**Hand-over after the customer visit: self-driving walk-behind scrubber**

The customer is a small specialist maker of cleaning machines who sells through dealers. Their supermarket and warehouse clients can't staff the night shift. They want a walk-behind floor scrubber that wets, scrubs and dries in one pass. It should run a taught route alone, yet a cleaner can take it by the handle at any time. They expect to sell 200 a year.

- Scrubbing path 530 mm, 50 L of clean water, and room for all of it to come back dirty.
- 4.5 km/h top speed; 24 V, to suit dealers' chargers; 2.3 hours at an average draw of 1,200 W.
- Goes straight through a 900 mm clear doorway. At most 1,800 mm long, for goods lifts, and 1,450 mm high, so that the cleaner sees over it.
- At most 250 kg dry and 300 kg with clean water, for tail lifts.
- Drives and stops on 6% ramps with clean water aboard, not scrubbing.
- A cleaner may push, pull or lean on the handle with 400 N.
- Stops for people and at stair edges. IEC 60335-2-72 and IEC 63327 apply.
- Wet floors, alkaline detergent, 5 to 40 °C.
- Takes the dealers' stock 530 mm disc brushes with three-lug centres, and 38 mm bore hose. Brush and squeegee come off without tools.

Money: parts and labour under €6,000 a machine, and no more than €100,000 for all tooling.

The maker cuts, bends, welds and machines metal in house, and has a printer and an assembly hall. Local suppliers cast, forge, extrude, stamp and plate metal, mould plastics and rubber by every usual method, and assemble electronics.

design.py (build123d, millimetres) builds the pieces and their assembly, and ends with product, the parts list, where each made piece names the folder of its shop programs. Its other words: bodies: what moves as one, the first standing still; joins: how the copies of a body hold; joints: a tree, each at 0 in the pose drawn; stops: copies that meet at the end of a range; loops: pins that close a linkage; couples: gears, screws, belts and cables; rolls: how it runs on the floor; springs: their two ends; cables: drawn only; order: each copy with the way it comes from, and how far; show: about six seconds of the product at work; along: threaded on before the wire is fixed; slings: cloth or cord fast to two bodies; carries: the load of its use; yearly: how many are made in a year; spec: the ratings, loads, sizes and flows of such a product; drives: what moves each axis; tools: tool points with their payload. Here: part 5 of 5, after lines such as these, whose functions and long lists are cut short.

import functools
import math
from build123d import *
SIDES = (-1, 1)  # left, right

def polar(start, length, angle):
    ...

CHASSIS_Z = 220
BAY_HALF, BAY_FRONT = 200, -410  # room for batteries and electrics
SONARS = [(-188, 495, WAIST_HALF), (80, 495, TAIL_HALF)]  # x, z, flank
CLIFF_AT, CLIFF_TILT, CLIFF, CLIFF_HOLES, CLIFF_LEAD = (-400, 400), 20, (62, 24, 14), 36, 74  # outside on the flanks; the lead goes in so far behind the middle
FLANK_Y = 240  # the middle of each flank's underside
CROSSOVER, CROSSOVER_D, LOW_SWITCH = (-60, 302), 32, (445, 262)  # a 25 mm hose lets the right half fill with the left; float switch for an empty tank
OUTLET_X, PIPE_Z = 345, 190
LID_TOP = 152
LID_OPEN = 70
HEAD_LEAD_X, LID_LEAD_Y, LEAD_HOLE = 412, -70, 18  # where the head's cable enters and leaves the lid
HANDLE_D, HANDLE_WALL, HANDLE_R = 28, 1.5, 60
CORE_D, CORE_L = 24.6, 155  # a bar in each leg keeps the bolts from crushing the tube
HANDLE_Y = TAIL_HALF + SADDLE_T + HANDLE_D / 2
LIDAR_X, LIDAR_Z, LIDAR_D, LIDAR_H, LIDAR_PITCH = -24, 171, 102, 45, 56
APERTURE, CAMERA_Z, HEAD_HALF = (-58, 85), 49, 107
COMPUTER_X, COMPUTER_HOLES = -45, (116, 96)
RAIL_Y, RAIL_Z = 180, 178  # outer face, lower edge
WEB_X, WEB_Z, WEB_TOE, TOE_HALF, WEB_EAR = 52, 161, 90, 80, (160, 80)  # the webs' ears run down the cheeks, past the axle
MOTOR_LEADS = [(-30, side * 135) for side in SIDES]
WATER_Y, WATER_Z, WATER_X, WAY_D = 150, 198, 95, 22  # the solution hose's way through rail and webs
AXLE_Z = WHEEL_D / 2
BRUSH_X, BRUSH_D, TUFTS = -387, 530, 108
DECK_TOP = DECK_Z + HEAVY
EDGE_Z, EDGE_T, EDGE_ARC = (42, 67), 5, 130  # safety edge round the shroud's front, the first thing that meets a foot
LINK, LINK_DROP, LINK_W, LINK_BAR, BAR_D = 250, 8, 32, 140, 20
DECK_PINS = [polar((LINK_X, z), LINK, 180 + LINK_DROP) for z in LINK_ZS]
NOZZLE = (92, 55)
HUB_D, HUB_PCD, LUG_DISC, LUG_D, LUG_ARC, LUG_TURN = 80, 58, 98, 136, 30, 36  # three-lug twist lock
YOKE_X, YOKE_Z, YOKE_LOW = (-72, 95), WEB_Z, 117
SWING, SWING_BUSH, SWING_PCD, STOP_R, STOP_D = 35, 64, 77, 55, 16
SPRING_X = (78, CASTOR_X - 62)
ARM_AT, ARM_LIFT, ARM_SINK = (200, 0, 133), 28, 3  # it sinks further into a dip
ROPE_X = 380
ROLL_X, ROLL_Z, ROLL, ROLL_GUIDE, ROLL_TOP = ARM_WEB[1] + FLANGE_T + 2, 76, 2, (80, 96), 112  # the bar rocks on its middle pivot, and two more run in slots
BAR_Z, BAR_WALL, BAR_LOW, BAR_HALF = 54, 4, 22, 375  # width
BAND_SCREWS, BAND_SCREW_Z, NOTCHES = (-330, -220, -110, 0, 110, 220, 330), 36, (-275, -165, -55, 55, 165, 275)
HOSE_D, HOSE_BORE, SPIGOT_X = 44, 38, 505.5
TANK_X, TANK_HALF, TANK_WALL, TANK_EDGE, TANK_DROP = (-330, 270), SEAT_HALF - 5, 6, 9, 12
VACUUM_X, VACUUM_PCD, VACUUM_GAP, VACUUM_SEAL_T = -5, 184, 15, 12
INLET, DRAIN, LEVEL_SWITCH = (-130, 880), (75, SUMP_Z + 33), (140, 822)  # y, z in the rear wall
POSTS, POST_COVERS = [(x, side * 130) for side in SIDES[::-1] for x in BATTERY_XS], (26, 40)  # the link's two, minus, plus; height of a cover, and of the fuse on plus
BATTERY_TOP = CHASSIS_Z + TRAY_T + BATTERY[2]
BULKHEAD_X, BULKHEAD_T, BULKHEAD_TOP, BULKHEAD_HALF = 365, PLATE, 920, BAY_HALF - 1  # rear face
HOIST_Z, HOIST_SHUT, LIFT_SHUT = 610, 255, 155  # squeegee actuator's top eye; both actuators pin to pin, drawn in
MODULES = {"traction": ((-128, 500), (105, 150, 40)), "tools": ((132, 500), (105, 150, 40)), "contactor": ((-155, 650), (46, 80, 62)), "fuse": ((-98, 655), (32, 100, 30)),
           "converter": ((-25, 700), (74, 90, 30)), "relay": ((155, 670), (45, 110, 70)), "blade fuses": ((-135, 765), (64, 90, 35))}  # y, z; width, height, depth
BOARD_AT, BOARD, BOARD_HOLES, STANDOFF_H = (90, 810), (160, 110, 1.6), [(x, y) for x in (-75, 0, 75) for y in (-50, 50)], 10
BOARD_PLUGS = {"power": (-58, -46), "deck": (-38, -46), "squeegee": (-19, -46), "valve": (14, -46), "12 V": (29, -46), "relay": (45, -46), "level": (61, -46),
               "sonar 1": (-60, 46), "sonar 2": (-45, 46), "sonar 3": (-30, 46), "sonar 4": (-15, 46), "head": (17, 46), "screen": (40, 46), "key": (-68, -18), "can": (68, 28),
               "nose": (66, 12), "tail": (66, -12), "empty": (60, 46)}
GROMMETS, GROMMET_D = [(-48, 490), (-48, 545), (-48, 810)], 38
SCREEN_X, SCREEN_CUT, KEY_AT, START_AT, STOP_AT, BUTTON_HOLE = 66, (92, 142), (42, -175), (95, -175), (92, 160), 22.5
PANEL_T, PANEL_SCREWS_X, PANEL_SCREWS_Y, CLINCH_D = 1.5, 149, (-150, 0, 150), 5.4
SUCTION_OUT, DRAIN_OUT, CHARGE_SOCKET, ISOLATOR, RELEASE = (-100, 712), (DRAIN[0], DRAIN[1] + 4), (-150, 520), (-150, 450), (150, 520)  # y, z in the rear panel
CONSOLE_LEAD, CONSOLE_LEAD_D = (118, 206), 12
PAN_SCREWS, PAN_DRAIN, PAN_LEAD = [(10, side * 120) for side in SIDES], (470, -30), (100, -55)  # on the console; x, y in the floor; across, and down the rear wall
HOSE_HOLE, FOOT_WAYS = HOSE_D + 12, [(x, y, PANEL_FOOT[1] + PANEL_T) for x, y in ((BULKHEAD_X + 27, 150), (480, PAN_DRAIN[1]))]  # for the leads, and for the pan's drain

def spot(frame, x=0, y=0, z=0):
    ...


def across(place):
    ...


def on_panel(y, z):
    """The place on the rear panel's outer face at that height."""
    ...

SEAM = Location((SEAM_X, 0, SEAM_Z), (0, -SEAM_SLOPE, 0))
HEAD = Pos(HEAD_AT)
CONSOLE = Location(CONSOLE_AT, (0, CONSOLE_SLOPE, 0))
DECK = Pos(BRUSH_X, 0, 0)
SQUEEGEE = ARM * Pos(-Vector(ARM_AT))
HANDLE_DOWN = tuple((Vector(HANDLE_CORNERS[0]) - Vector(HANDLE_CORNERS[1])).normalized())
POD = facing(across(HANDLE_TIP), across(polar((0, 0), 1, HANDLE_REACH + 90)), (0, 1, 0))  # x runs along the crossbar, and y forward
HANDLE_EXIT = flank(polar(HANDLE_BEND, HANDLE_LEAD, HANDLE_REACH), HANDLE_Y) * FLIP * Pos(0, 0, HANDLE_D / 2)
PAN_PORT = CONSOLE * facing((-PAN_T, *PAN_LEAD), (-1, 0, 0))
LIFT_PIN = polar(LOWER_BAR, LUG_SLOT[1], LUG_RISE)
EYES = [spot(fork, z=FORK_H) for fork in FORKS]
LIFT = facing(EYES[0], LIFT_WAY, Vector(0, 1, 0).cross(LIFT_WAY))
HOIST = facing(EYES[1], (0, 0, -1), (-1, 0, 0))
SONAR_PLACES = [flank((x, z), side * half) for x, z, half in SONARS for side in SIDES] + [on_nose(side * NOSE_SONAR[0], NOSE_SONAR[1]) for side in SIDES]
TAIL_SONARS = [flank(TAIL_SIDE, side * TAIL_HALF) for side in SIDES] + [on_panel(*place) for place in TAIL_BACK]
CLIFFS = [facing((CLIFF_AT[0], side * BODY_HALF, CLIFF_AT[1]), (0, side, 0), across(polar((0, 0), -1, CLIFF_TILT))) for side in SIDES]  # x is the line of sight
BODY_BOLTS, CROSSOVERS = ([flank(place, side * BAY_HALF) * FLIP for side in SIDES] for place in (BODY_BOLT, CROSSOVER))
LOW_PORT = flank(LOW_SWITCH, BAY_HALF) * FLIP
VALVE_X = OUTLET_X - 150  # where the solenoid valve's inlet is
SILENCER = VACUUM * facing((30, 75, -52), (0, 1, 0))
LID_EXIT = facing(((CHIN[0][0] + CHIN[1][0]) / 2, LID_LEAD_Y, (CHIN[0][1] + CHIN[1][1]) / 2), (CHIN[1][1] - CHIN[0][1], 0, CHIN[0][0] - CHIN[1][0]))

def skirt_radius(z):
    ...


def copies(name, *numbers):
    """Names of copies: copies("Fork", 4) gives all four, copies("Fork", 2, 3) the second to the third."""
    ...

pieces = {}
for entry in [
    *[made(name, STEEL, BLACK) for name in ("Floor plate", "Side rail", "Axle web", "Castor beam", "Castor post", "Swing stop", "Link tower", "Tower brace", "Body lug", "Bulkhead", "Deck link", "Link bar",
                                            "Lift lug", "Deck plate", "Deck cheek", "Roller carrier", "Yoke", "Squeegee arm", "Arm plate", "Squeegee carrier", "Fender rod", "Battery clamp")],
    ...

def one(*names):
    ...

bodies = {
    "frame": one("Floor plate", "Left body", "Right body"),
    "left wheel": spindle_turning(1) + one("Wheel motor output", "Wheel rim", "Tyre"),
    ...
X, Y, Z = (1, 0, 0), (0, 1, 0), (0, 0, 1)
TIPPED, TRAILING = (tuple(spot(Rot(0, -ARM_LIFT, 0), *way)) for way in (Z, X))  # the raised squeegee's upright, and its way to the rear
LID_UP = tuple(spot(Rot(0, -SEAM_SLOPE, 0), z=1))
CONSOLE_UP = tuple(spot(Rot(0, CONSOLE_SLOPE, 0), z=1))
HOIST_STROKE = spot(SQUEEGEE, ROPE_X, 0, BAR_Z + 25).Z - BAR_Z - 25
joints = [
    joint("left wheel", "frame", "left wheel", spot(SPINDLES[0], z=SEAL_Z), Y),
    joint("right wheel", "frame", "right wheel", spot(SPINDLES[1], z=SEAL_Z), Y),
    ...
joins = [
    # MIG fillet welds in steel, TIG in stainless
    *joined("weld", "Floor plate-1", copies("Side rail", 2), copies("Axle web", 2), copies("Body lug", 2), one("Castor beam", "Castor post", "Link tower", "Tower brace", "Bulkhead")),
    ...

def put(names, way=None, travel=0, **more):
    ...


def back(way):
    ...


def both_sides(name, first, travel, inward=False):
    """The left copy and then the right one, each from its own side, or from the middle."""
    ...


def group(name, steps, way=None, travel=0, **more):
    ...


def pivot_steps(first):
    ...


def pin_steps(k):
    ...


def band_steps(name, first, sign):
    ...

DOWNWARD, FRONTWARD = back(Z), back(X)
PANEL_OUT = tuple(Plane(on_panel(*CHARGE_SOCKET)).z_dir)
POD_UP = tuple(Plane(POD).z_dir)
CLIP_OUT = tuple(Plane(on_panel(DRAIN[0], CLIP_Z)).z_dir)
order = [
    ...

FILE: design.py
    # Recovery tank
    *group("recovery tank", [put("Recovery tank-1"), put(copies("Tank spigot", 2), X, 60), put("Standpipe-1", Z, 300), put("Port bushing-11", X, 15), put("Level switch-1", X, 80),
                             put(copies("Insert M6", 3), DOWNWARD, 20), put("Spigot ring-1", path=[[-75, 0, 0], [0, 35, 0], [0, 0, 140]]),
                             *group("basket", [put("Debris basket-1"), put("Basket collar-1", FRONTWARD, 20)], path=[[-75, 0, 0], [0, 35, 0], [0, 0, 140]]),
                             put(one("Float cage", "Float ball"), Z, 160), put("Cage screw-1", path=[[-15, 0, 0], [0, 0, 80]]),
                             put(copies("Vacuum mount", 3), DOWNWARD, 20), put("Vacuum gasket-1", DOWNWARD, 20), put("Vacuum motor-1", DOWNWARD, 40), put(copies("Vacuum screw", 3), DOWNWARD, 20),
                             put("Exhaust silencer-1", FRONTWARD, 40), put("Lid seal-1", LID_UP, 30)], Z, 600),
    put("Tank cover-1", LID_UP, 60),
    put(one("Gas spring rod", "Gas spring tube"), Z, 360), *pin_steps(3),
    # Lid and head
    *group("lid", [put("Lid-1"), put(copies("Insert M6", 4, 7), LID_UP, 20), put(copies("Insert M6", 8, 10), back(LID_UP), 20), *both_sides("Hinge insert", 1, 30),
                   put("Fork-4", back(LID_UP), 40), put(copies("Lid fork screw", 2), back(LID_UP), 55),
                   put("Check strap-1", back(LID_UP), 20), *[put(name, path=[list(Vector(LID_UP) * -14), [0, 60, 0]]) for name in one("Strap washer", "Strap screw")],
                   put("Head foot-1", Z, 30), *both_sides("Vent insert", 1, 12), *both_sides("Vent insert", 3, 12),
                   put(copies("Foot washer", 4), LID_UP, 50), put(copies("Foot screw", 4), LID_UP, 50), put("Computer-1", Z, 60), put(copies("Computer screw", 4), Z, 50),
                   *group("head", [put("Head shell-1"), *both_sides("Port bushing", 13, 15), put("Port bushing-15", FRONTWARD, 15), *both_sides("Sonar", 7, 35), put("Camera-1", FRONTWARD, 35),
                                   put(one("Lidar base", "Lidar head"), Z, 30), put(copies("Lidar screw", 4), DOWNWARD, 170),
                                   *both_sides("Vent panel", 1, 20), *both_sides("Vent bolt", 1, 25), *both_sides("Vent nut", 1, 14, inward=True)], Z, 80),
                   *both_sides("Vent screw", 1, 25), *both_sides("Vent screw", 3, 25)], Z, 250),
    *both_sides("Hinge washer", 1, 20), *both_sides("Hinge screw", 1, 90),
    *[put(name, path=[[0, out, 0], [0, 0, 17], [450, 0, 0]]) for name, out in (("Fork pin-4", 40), ("Fork pin nut-4", -14))],
    *[put(name, path=[[-out, 0, 0], [0, 35, 0], [0, 0, 30], [450, 0, 0]]) for name, out in (("Strap washer-2", 14), ("Strap bolt-1", 18))], put("Strap nut-1", X, 20),
    # Console, handle and rear panel
    *group("console", [put("Console-1"), put(copies("Console nut", 3), back(CONSOLE_UP), 15),
                       put(one("Touch screen", "Key switch", "Start button", "Stop button", "Console grommet"), CONSOLE_UP, 40), put(copies("Contact block", 3), back(CONSOLE_UP), 30),
                       *group("drip pan", [put("Drip pan-1"), put(copies("Console nut", 4, 5), back(CONSOLE_UP), 15), put("Panel grommet-3", tuple(Plane(PAN_PORT).z_dir), 15),
                                           put("Pan drain-1", Z, 40), put("Nozzle nut-2", DOWNWARD, 40)], back(CONSOLE_UP), 150),
                       put(copies("Pan screw", 2), CONSOLE_UP, 20)], X, 350),
    *group("handle", [put("Handle-1"), *[put(grip, along="Handle-1") for grip in copies("Grip", 2)], put(copies("Handle core", 2), HANDLE_DOWN, CORE_L + 10), put("Handle bush-1", back(Y), 10),
                      put("Drive control-1", POD_UP, 30), put("Control clamp-1", back(POD_UP), 30), put(copies("Control screw", 2), back(POD_UP), 30),
                      *both_sides("Saddle washer", 1, 15, inward=True), *both_sides("Saddle washer", 3, 15, inward=True)], X, 200),
    *both_sides("Handle bolt", 1, 100), *both_sides("Handle bolt", 3, 100), *both_sides("Handle nut", 1, 20, inward=True), *both_sides("Handle nut", 3, 20, inward=True),
    *group("rear panel", [put("Rear panel-1"), put(one("Charge socket", "Brake release"), PANEL_OUT, 60), put("Battery isolator-1", back(PANEL_OUT), 40), put(one("Socket nut", "Socket cap"), PANEL_OUT, 30),
                          put(copies("Socket nut", 2, 3), back(PANEL_OUT), 60), put("Hose clip-1", CLIP_OUT, 20), put(copies("Clip screw", 2), back(CLIP_OUT), 20),
                          put(copies("Port bushing", 18, 19), CLIP_OUT, 15), put(copies("Sonar", 11, 12), CLIP_OUT, 40), put("Hose grommet-1", CLIP_OUT, 15), put("Hose grommet-2", PANEL_OUT, 15), put(copies("Panel grommet", 2), Z, 15)], X, 350),
    put(copies("Panel screw", 2), X, 160), put(copies("Panel screw", 3, 5), CONSOLE_UP, 20),
    put("Drain hose-1", in_place="threaded"), put("Hose clamp-1", along="Drain hose-1"), put("Drain cap-1", Z, 45),
    # Squeegee and brush
    *group("squeegee arm", [put("Squeegee arm-1"), put("Arm plate-1", TRAILING, 30), *both_sides("Fender rod", 1, 30), *both_sides("Pivot bush", 9, 12, inward=True),
                            put(copies("Pivot bush", 11, 13), TRAILING, 15),
                            *group("carrier", [put("Squeegee carrier-1"), *both_sides("Support wheel", 1, 30), *both_sides("Roller screw", 6, 45), *both_sides("Roller nut", 6, 20, inward=True)], TRAILING, 30),
                            put(copies("Roll shim", 3), back(TRAILING), 15), put(copies("Pivot screw", 11, 13), back(TRAILING), 35), put(copies("Pivot nut", 11, 13), TRAILING, 20),
                            put("Rope eye-1", TIPPED, 30), put("Rope eye nut-1", back(TIPPED), 15)], DOWNWARD, 220),
    *pivot_steps(9),
    *group("squeegee bar", [put("Squeegee plate-1"), put(one("Rear wall", "Front wall") + copies("Knob nut", 2), back(TIPPED), 30), put("Squeegee spigot-1", TIPPED, 30),
                            *band_steps("Rear", 1, 1), *band_steps("Front", 1 + len(BAND_SCREWS), -1), put(copies("Tip roller", 2), TIPPED, 30), put(copies("Roller screw", 3, 4), TIPPED, 45),
                            put(copies("Roller nut", 3, 4), back(TIPPED), 20)],
           path=[list(spot(Rot(0, -ARM_LIFT, 0), 40, 0, -2)), [200, 0, -80]]),
    put(copies("Squeegee knob", 2), path=[list(Vector(TIPPED) * 25), [0, 0, 40], [250, 0, 0]]),
    put(one("Brush back", "Bristles"), DOWNWARD, 80, turn={"at": [BRUSH_X, 0, 0], "axis": list(Z), "angle": -LUG_TURN}),
]


def lead(d, finish, *points):
    """A cable or hose through points (x, y, z) on the frame, or (body, x, y, z)."""
    places = [(p[0], Vector(*p[1:])) if isinstance(p[0], str) else ("frame", Vector(*p)) for p in points]
    ways = [((b - a).normalized() + (c - b).normalized()) for (_, a), (_, b), (_, c) in zip(places, places[1:], places[2:])]
    ways = [2 * (places[1][1] - places[0][1]).normalized() - ways[0].normalized(), *ways, 2 * (places[-1][1] - places[-2][1]).normalized() - ways[-1].normalized()] if ways else 2 * [places[1][1] - places[0][1]]
    return {"d": d, "finish": finish, "through": [[body, [round(v, 1) for v in p], [round(v, 3) for v in way.normalized()]] for (body, p), way in zip(places, ways)]}


def terminal(name, along=0):
    """Where a lead meets a module: a stud of fuse or contactor, the coil between them, or a place along a terminal block."""
    (y, z), (_, height, depth) = MODULES[name]
    if name in ("contactor", "fuse"):
        return BULKHEAD_X + depth - (0 if along else 10), y, z + along * height / 6
    return BULKHEAD_X + depth, y + along, z + height / 2 - 22


def plug(name):
    x, y = BOARD_PLUGS[name]
    return BULKHEAD_X + STANDOFF_H + BOARD[2], BOARD_AT[0] + x, BOARD_AT[1] + y


def arrives(point, reach):
    """The last points of a lead that comes at a terminal from the rear."""
    return [(point[0] + reach, *point[1:]), point]


def jumper(d, finish, start, end, x, *between):
    """A lead from one terminal on the bulkhead to another, standing out to x."""
    a, b = Vector(start), Vector(end)
    step = (b - a).normalized() * min(3.5 * d, (b - a).length / 2.5)
    middle = between or [(x, a.Y + step.Y, a.Z + step.Z), (x, b.Y - step.Y, b.Z - step.Z)]
    return lead(d, finish, start, (max(a.X + 4, x - 4 * d), a.Y, a.Z), *middle, (max(b.X + 4, x - 4 * d), b.Y, b.Z), end)


def grommet(k, dy, dz):
    """Points either side of a grommet, for a lead that runs rearward."""
    y, z = GROMMETS[k]
    return [(BULKHEAD_X - 22, y + dy, z + dz), (BULKHEAD_X + 16, y + dy, z + dz)]


def lane(side, k, start=-100):
    """Leads are tied along the bay's sides, clear of the batteries' way up."""
    return [(x, side * (BAY_HALF - 17), 484 + 12 * k) for x in (start, (start + 200) / 2, 200)]


def signal(side, k, start, *end):
    """A sensor's lead: along its lane, up behind the recovery tank and through the top grommet."""
    z, rise = 525 + 6 * k, 292 + 5 * k
    return lead(4, SIGNAL, *start, *[(x, y, z) for x, y, _ in lane(side, 0, 130 if k == 1 else -100)], (270, side * 145, z), *[(rise, 30, z), (rise, -55, z + 15)] * (side > 0),
                (rise, -78 + side * 3, 610), (rise, -75 + side * 3, 765), *grommet(2, side * (3 + 5 * (k % 2)), 5 * (k // 2) - 8), (412, -30 + side * 3, 806 + 5 * k), *end)


def on(body, frame, *points):
    return [(body, *spot(frame, *p)) for p in points]


RED, WIRE, SIGNAL, HOSE = "red rubber", "black rubber", "grey rubber", "#2a2c33 rubber"
POST_TOPS = [(x, y, BATTERY_TOP + POST_COVERS[k == 3]) for k, (x, y) in enumerate(POSTS)]
STUDS = [on("frame", on_panel(*ISOLATOR), (side * 13, 0, -PANEL_T - 42), (side * 13, 0, -PANEL_T - 56)) for side in SIDES]
# Rails
#   B+ 24 V, 2 x 120 Ah in series, 150 A fuse on the post, isolator, 100 A fuse, 16 mm2: contactor; by blade fuses the board with the key's first contact and the safety relay (5 A),
#     the converter through the key's second contact (5 A), and the charge socket (25 A).  With the key out nothing draws current
#   M+ 24 V behind the contactor, 150 A: traction driver (2 x 13 A, 30 A peak) and tool driver (brush 36 A, 60 A peak; vacuum 20 A); by a blade fuse (10 A) the board's actuator bridges and valve
#   B-: battery to the traction driver's terminal, and from there to tool driver, converter, board and charge socket; the chassis carries no current
#   12 V, 10 A, from the converter, by fuses on the board: computer and lidar (1.7 A, fuse 3 A), touch screen (0.4 A, 1 A), sonars and cliff sensors (0.4 A, 1 A).  3.3 V, 1 A, on the board
# Loads and inputs
#   wheel motors, brakes and encoders: traction driver, one hybrid cable each (3 x 2.5 mm2 + 8 cores); the brakes close when M+ drops, and the knob on the rear panel pulls them off
#   brush motor 2 x 6 mm2, vacuum motor 2 x 4 mm2 with a plug: tool driver.  Both actuators: H-bridges on the board.  Water valve and buzzer: MOSFETs on the board
#   flank, nose and tail sonars, cliff sensors and both level switches: inputs of the board.  Lidar, camera and head sonars: computer.  Head cable: 12 V and CAN.  Drivers and screen: CAN
#   it slows to 0.3 m/s when a nose sonar sees anything within 1.5 m, and stops at 0.4 m or when a cliff sensor loses the floor
#   alone it backs and makes tight turns at 0.3 m/s at most, and stops for the tail's sonars at 0.8 m behind or, in a tight turn, 0.35 m beside; while the paddle is held they are ignored
#   no sensor watches for edges behind, so alone it backs only over floor that it has just crossed forwards
#   drive control: throttle inputs of the traction driver, which in walk-behind mode drives only while the paddle is held
#   stop button (two closed contacts), safety edge, start button and the charge socket's interlock: safety relay.  Its prompt contacts stop the tool driver
#     and start the traction driver's ramp of 1.2 m/s2; its delayed contacts then drop the contactor's coil
cables = [
    lead(9, RED, POST_TOPS[0], (95, 130, 500), (175, 130, 520), (255, 130, 500), POST_TOPS[1]),
    lead(9, RED, POST_TOPS[3], (270, -124, 505), (300, -85, 502), *grommet(0, -7, -6), (420, -72, 468), (432, -112, 456), *STUDS[1][::-1]),
    lead(9, RED, *STUDS[0], (432, -168, 480), (440, -165, 540), (466, -135, 600), (440, -100, 632), terminal("fuse", -1)),
    lead(9, WIRE, POST_TOPS[2], (95, -128, 497), (160, -100, 508), (280, -55, 500), *grommet(0, 0, 7), (425, -58, 515), (445, -85, 545), (425, -92, 553), terminal("traction", 36)),
    jumper(9, RED, terminal("fuse", 1), terminal("contactor", 1), 470),
    jumper(9, RED, terminal("contactor", -1), terminal("traction", -40), 475),
    jumper(8, RED, terminal("contactor", -1), terminal("tools", -40), 490, (490, -120, 610), (488, -20, 545), (480, 60, 545)),
    jumper(8, WIRE, terminal("traction", 24), terminal("tools", -26), 470, (465, -70, 530), (465, 70, 525)),
    *[lead(9, WIRE, (0, side * 80, AXLE_Z + 54), (-8, side * 88, 175), (x, y, 205), (x, y, 250), (x, y + side * 10, 400), (x + 8, y + side * 38, 470), *lane(side, 1, 20), (285, -48 + side * 80, 530),
           *grommet(1, side * 7, -6), (430, -62 + side * 7, 560), (462, -105 + side * 12, 585), (440, -128 + side * 8, 560), terminal("traction", side * 8))
      for side, (x, y) in zip(SIDES, MOTOR_LEADS)],
    lead(10, WIRE, *on("deck", DECK, (78, 0, 393), (105, -10, 400)), (-250, -70, 490), (-175, -150, 515), *lane(-1, 2), (285, -110, 545), *grommet(1, 0, 7),
         (425, -30, 545), (465, 10, 545), (470, 95, 550), *arrives(terminal("tools", 0), 30)),
    lead(7, WIRE, (VACUUM_X, -48, 520), (VACUUM_X + 4, -95, 510), *lane(-1, 0, 50), (290, -150, 478), (312, -60, 478), *grommet(0, 8, -6), (430, -30, 470), (455, 30, 470), (450, 125, 490), *arrives(terminal("tools", 24), 28)),
    signal(1, 4, [*on("deck actuator", LIFT, (0, 38, 24), (0, 44, 5)), (-135, 75, 480), (-140, 150, 530)], (420, 20, 785), *arrives(plug("deck"), 20)),
    signal(1, 5, [*on("deck", DECK, (*polar((0, 0), skirt_radius(EDGE_Z[1]) + 2, 180 - EDGE_ARC / 2), EDGE_Z[1]), (-120, 261, 105), (-100, 215, 145), (-50, 170, 180), (20, 150, 215)), (-310, 150, 380), (-180, 170, 530)],
           (470, 60, 770), (480, 150, 720), *arrives(terminal("relay", 16), 20)),
    lead(5, SIGNAL, *on("frame", HOIST, (0, 38, 24), (0, 38, 8)), (400, 32, 660), (415, 35, 740), (415, 45, 765), *arrives(plug("squeegee"), 20)),
    lead(5, SIGNAL, (VALVE_X - 25, FLANK_Y - 14, PIPE_Z - 28), (175, 208, 166), (215, 191, 180), (300, 190, 182), (380, 190, 182), (406, 176, 215), (400, 158, 300), (*FOOT_WAYS[0][:2], 380), (*FOOT_WAYS[0][:2], 415), (430, 165, 450), (450, 185, 600),
         (455, 160, 735), (425, 100, 768), *arrives(plug("valve"), 20)),
    *[signal(side, k, [(x, side * (half - 26), z), (x, side * (225, 198)[k], z), (x + (35, 15)[k], side * 186, z + 22)], (425, 30, 835 + 6 * k), *arrives(plug(f"sonar {2 * k + (side > 0) + 1}"), 20))
      for k, (x, z, half) in enumerate(SONARS) for side in SIDES],
    *[signal(side, k, [*start, (-260, side * 218, 500 + 6 * k), (-160, side * 190, 520 + 6 * k)], (430, 90, 815 + k), *arrives(plug("nose"), 20 + k))
      for side, sonar, cliff in zip(SIDES, SONAR_PLACES[4:], CLIFFS)
      for k, start in ((2, [*on("frame", sonar, (0, 0, -26), (0, 0, -50)), (-450, side * 205, 460)]), (3, on("frame", cliff, (-CLIFF[0] / 2, 0, CLIFF[2] / 2), (22 - CLIFF_LEAD, 0, 8), (6 - CLIFF_LEAD, 0, 2), (-CLIFF_LEAD, 0, -14), (-CLIFF_LEAD, 0, -50), (-CLIFF_LEAD - 14, 0, -72))))],
    *[lead(4, SIGNAL, *on("frame", TAIL_SONARS[k], (0, 0, -26), (0, 0, -50)), *way, *arrives(plug("tail"), 20 + k))
      for k, way in enumerate(([(480, -206, 760), (545, -195, 822), (560, -110, 838), (560, 0, 836), (545, 50, 828), (460, 118, 804)], [(440, 192, 735), (420, 172, 775)],
                               [(560, -110, 850), (560, 0, 846), (545, 50, 838), (460, 120, 812)], [(520, 196, 828), (450, 188, 815)]))],
    lead(4, SIGNAL, (TANK_X[1] + 8, *LEVEL_SWITCH), (290, 125, 825), (283, 60, 815), (285, -45, 815), (312, -58, 818), *grommet(2, 0, 9), (412, -20, 800), (425, 90, 790), *arrives(plug("level"), 20)),
    lead(4, SIGNAL, *on("frame", LOW_PORT, (0, 0, 8), (0, 0, 25)), (425, 160, 300), (FOOT_WAYS[0][0] + 5, 150, 380), (FOOT_WAYS[0][0] + 5, 150, 415), (435, 172, 450), (456, 190, 600), (455, 185, 780),
         *arrives(plug("empty"), 25)),
    lead(5, SIGNAL, *on("frame", POD, (0, 0, 16), (6, 0, 4), (30, 0, -2), (120, 0, 0), (HANDLE_Y - HANDLE_R, 0, 0), (HANDLE_Y - 18, 18, 0), (HANDLE_Y, HANDLE_R, 0), (HANDLE_Y, 150, 0), (HANDLE_Y + 3, 215, 0)),
         *on("frame", HANDLE_EXIT, (0, 0, -8), (0, 0, 8)), (688, 232, 1034), *on("frame", CONSOLE, (*CONSOLE_LEAD, 28), (*CONSOLE_LEAD, 5), (*CONSOLE_LEAD, -20)),
         (570, 185, 880), (505, 130, 720), (480, 10, 650), (470, -110, 575), *arrives(terminal("traction", -16), 25)),
    lead(8, WIRE, *on("lid", HEAD, (COMPUTER_X + 52, 0, 18), (35, 0, 20), (62, 0, 8)), *on("lid", SEAM, (HEAD_LEAD_X, 0, LID_TOP - 3), (HEAD_LEAD_X + 25, -5, 110), (700, -50, 85), (840, LID_LEAD_Y, 80)),
         *on("lid", SEAM * LID_EXIT, (0, 0, -20), (0, 0, -3), (0, 0, 16)), (432, -40, 932), (415, 20, 929), (432, 80, 933), *on("frame", PAN_PORT, (0, 0, 30), (0, 0, 0), (0, 0, -20)),
         (528, 102, 915), (480, 105, 872), *arrives(plug("head"), 28)),
    lead(5, SIGNAL, *on("lid", HEAD, (LIDAR_X, 0, LIDAR_Z), (LIDAR_X, 0, 140), (LIDAR_X + 50, 20, 70), (LIDAR_X + 52, 25, 25), (COMPUTER_X + 52, 25, 18))),
    lead(4, SIGNAL, *on("lid", HEAD, (-117.5, 0, CAMERA_Z), (-100, 0, 55), (0, -15, 55), (24, -22, 30), (COMPUTER_X + 52, -22, 18))),
    *[lead(4, SIGNAL, *on("lid", HEAD, (APERTURE[0], side * 79.5, APERTURE[1]), (APERTURE[0] + 5, side * 62, 82), (10, side * 42, 58), (26, side * 40, 30), (COMPUTER_X + 52, side * 40, 18))) for side in SIDES],
    jumper(6, RED, terminal("fuse", 1), terminal("blade fuses", -6), 435),
    jumper(5, RED, terminal("contactor", -1), terminal("blade fuses", -16), 455),
    *[lead(4, RED, *on("frame", CONSOLE, (KEY_AT[0] + pin, KEY_AT[1], -46), (KEY_AT[0] + pin, KEY_AT[1], -75)), *way, *arrives(end, 22))
      for pin, way, end in ((-10, [(520, -182, 850), (450, -165, 790)], terminal("blade fuses", 12)), (10, [(530, -185, 840), (450, -150, 740)], terminal("converter", -24)))],
    jumper(5, WIRE, terminal("traction", 44), terminal("converter", -12), 450, (445, -70, 600), (440, -50, 700)),
    jumper(5, SIGNAL, terminal("converter", 20), plug("12 V"), 425),
    jumper(6, RED, terminal("blade fuses", 24), plug("power"), 435),
    jumper(4, WIRE, terminal("converter", -12), plug("power"), 420),
    jumper(5, SIGNAL, plug("can"), terminal("tools", 42), 470, (460, 185, 770), (470, 185, 600)),
    jumper(5, SIGNAL, terminal("tools", 36), terminal("traction", -24), 450, (445, 130, 500), (440, -120, 500)),
    jumper(4, SIGNAL, terminal("relay", -10), terminal("contactor", 0), 500, (490, 110, 725), (490, -110, 690)),
    jumper(4, SIGNAL, terminal("relay", 10), plug("relay"), 460),
    jumper(4, SIGNAL, terminal("relay", -7), terminal("tools", 12), 460),
    jumper(4, SIGNAL, terminal("relay", -13), terminal("traction", 16), 485, (480, 90, 680), (478, -90, 600)),
    *[lead(4, SIGNAL, *on("frame", CONSOLE, (*place, -46), (*place, -70)), *way, *arrives(end, 20))
      for place, way, end in ((KEY_AT, [(510, -60, 905), (450, 100, 865)], plug("key")), (START_AT, [(550, -40, 880), (490, 130, 760)], terminal("relay", -4)),
                              (STOP_AT, [(540, 165, 830), (485, 160, 730)], terminal("relay", 4)))],
    lead(5, SIGNAL, *on("frame", CONSOLE, (SCREEN_X, 0, -28), (SCREEN_X, 0, -55)), (490, 60, 880), *arrives(plug("screen"), 25)),
    *[lead(d, finish, *on("frame", on_panel(*CHARGE_SOCKET), (pin, 0, -22), (pin, 0, -36)), *way, *arrives(end, 22))
      for d, finish, pin, way, end in ((6, RED, -6, [(462, -178, 570), (465, -182, 660), (445, -172, 755)], terminal("blade fuses", -26)), (6, WIRE, 0, [(455, -120, 535)], terminal("traction", 36)),
                                       (4, SIGNAL, 6, [(468, -100, 505), (462, 100, 480), (470, 120, 560), (478, 150, 680)], terminal("relay", -16)))],
    # Lift rope, and the Bowden cables to the brakes' hand releases; the brackets that stop their sheaths aren't drawn
    lead(3, "stainless steel", ("squeegee actuator rod", *spot(HOIST, z=HOIST_SHUT + 9)), ("squeegee arm", *spot(SQUEEGEE, ROPE_X, 0, BAR_Z + 34.5))),
    *[lead(5, WIRE, *on("frame", on_panel(*RELEASE), (side * 3, 0, -45), (side * 3, 0, -65)), (425, 150 + side * 4, 480), *[(FOOT_WAYS[0][0] - 3, 150 + side * 4, z) for z in (420, 380)],
           (402, 156 + side * 4, 290), (402, 160 + side * 4, 205), (365, 162 + side * 4, 176), (250, 162 + side * 4, 176), (150, 155 + side * 4, 170), (108, 110, 135 + side * 4), (100, 30 + side * 40, 112),
           (75, side * 39, AXLE_Z + 2), (48, side * 39, AXLE_Z)) for side in SIDES],
    # The drip pan's drain, which ends over the squeegee, and the vacuum's exhaust, which ends over the deck
    lead(13, HOSE, (*PAN_DRAIN, BULKHEAD_TOP - 32), (474, PAN_DRAIN[1], 840), (505, PAN_DRAIN[1], 720), (505, PAN_DRAIN[1], 560), (484, PAN_DRAIN[1], 450), FOOT_WAYS[1], (*FOOT_WAYS[1][:2], 380)),
    lead(34, HOSE, *on("frame", SILENCER, (0, 0, 90), (0, 0, 125)), (-255, 80, 545), (-245, 150, 470), (-225, 175, 390), (-215, 185, 300)),
    # Solution: crossover for filling, balance line between the outlets, and feed to the brush
    lead(CROSSOVER_D, HOSE, *[tuple(spot(place, z=30)) for place in CROSSOVERS]),
    lead(15, HOSE, (OUTLET_X, 34 - FLANK_Y, WATER_Z), (OUTLET_X, 0, WATER_Z + 4), (OUTLET_X, FLANK_Y - 34, WATER_Z)),
    lead(15, HOSE, (VALVE_X - 76, FLANK_Y, PIPE_Z), (WATER_X + 2, 222, 195), (WATER_X, RAIL_Y - 3, WATER_Z), (WEB_X + 2, WATER_Y, WATER_Z), (-WEB_X - 2, WATER_Y, WATER_Z), (-130, WATER_Y, 202),
         (-200, 140, 240), *on("deck", DECK, (NOZZLE[0] + 45, NOZZLE[1] + 25, 222), (*NOZZLE, DECK_TOP + 30))),
    # Suction hose, 38 mm bore; its rubber cuffs grip the spigots and aren't drawn
    # It lies in a bight between the flanks, which leaves 100 mm in hand with the squeegee down and swung
    lead(HOSE_D, HOSE, (TANK_X[1] + 40, *INLET), (390, INLET[0], INLET[1] - 4), (460, -118, 820), (505, -105, 745), (560, *SUCTION_OUT), (626, -115, 680), (655, -150, 585), (642, -125, 485),
         (612, -35, 420), (565, 65, 380), (505, 115, 362), (455, 80, 345), (452, 20, 312), *on("squeegee", SQUEEGEE, (SPIGOT_X, 0, BAR_Z + 75), (SPIGOT_X, 0, BAR_Z + 44))),
]

product = {
    "name": "Autonomous walk-behind floor scrubber",
    "yearly": 200,
    "pieces": pieces,
    "bodies": bodies,
    "joints": joints,
    "joins": joins,
    "loops": [{"between": ["upper links", "deck"], "at": list(across(DECK_PINS[1])), "axis": list(Y)},
              {"between": ["deck actuator rod", "lower links"], "at": list(across(LIFT_PIN)), "axis": list(Y)},  # at the end of its slot, as when it carries the deck
              {"between": ["gas spring tube", "lid"], "at": list(EYES[3]), "axis": list(Y)}],
    "couples": [{"follows": "squeegee actuator stroke", "drive": "squeegee lift", "ratio": HOIST_STROKE / ARM_LIFT, "cable": True}],  # the rod then runs on, and the rope goes slack
    "stops": [{"joint": "squeegee swing", "at": side * SWING, "between": ["Yoke-1", "Swing stop-1"]} for side in SIDES]
    + [{"joint": "squeegee roll", "at": side * ROLL, "between": ["Arm plate-1", "Pivot bush-12"]} for side in SIDES],
    "slings": [["Check strap-1", "frame", "lid"]],
    "springs": [{"copy": "Centring spring-1", "from": ["frame", [SPRING_X[0], 0, YOKE_Z - 9.2]], "to": ["yoke", [SPRING_X[1], 0, YOKE_Z - 9.2]]}],
    "rolls": {"along": [-1, 0, 0], "wheels": [["left wheel", "Tyre-1"], ["right wheel", "Tyre-2"], ["castor wheel", "Castor wheel-1"]]},

    "drives": [
        *[{"joint": f"{hand} wheel", "by": [f"Wheel motor-{k}", f"Wheel motor output-{k}"], "rated": 17, "peak": 40, "speed": 720, "brake": True} for k, hand in enumerate(("left", "right"), 1)],
        {"joint": "brush", "by": one("Brush motor", "Brush motor output"), "rated": 30, "peak": 50, "speed": 1200},
        {"joint": "deck lift", "by": one("Deck actuator", "Deck actuator rod"), "rated": 100, "peak": 120, "speed": 3.3, "brake": True},  # 1000 N at 100 mm; the screw locks itself
        {"joint": "squeegee lift", "by": one("Squeegee actuator", "Squeegee actuator rod"), "rated": 54, "peak": 65, "speed": 9, "brake": True},  # 300 N at 180 mm; likewise
        {"joint": "lidar scan", "by": one("Lidar base", "Lidar head"), "rated": 0.01, "peak": 0.03, "speed": 3600}],
    # The solution; with it and the deck raised, the centre of mass lies 69 mm behind the axle, and the castor stays down to 9 degrees of slope or 1.6 m/s2 of braking
    "tools": [{"on": "Left body-1", "at": [14, 0, 460], "payload_kg": 50}],
    "cables": cables,
    "order": order,
    "carries": [{"on": ["Recovery tank-1"], "newtons": 540}],
    "show": [{"move": {"deck lift": 2 * LINK_DROP, "lidar scan": 360}, "seconds": 0.7},
             {"move": {"deck lift": 0, "squeegee lift": ARM_LIFT, "lidar scan": 720}, "seconds": 0.9},
             {"move": {"roll": 450, "brush": 1080, "lidar scan": 1440}, "seconds": 1.5, "steady": True},
             {"move": {"roll": 700, "brush": 1800, "squeegee swing": 25, "castor swivel": 25, "lidar scan": 1800}, "seconds": 0.9, "steady": True},
             {"move": {"roll": 950, "brush": 2520, "squeegee swing": 0, "castor swivel": 0, "lidar scan": 2160}, "seconds": 0.9, "steady": True},
             {"move": {"squeegee lift": 0, "lid": LID_OPEN}, "seconds": 1.1}, {"move": {"lid": 0}, "seconds": 0.8}],
    "spec": {"size": [1600, None, 1305], "grams": 200000, "volts": 24, "watts": 1200, "run_hours": 2.3,
             "flows": [{"of": "water", "bar": 0.035, "in": [OUTLET_X, FLANK_Y, CHASSIS_Z + 6], "out": [VALVE_X - 73, FLANK_Y, PIPE_Z], "bore": 6}]},
}
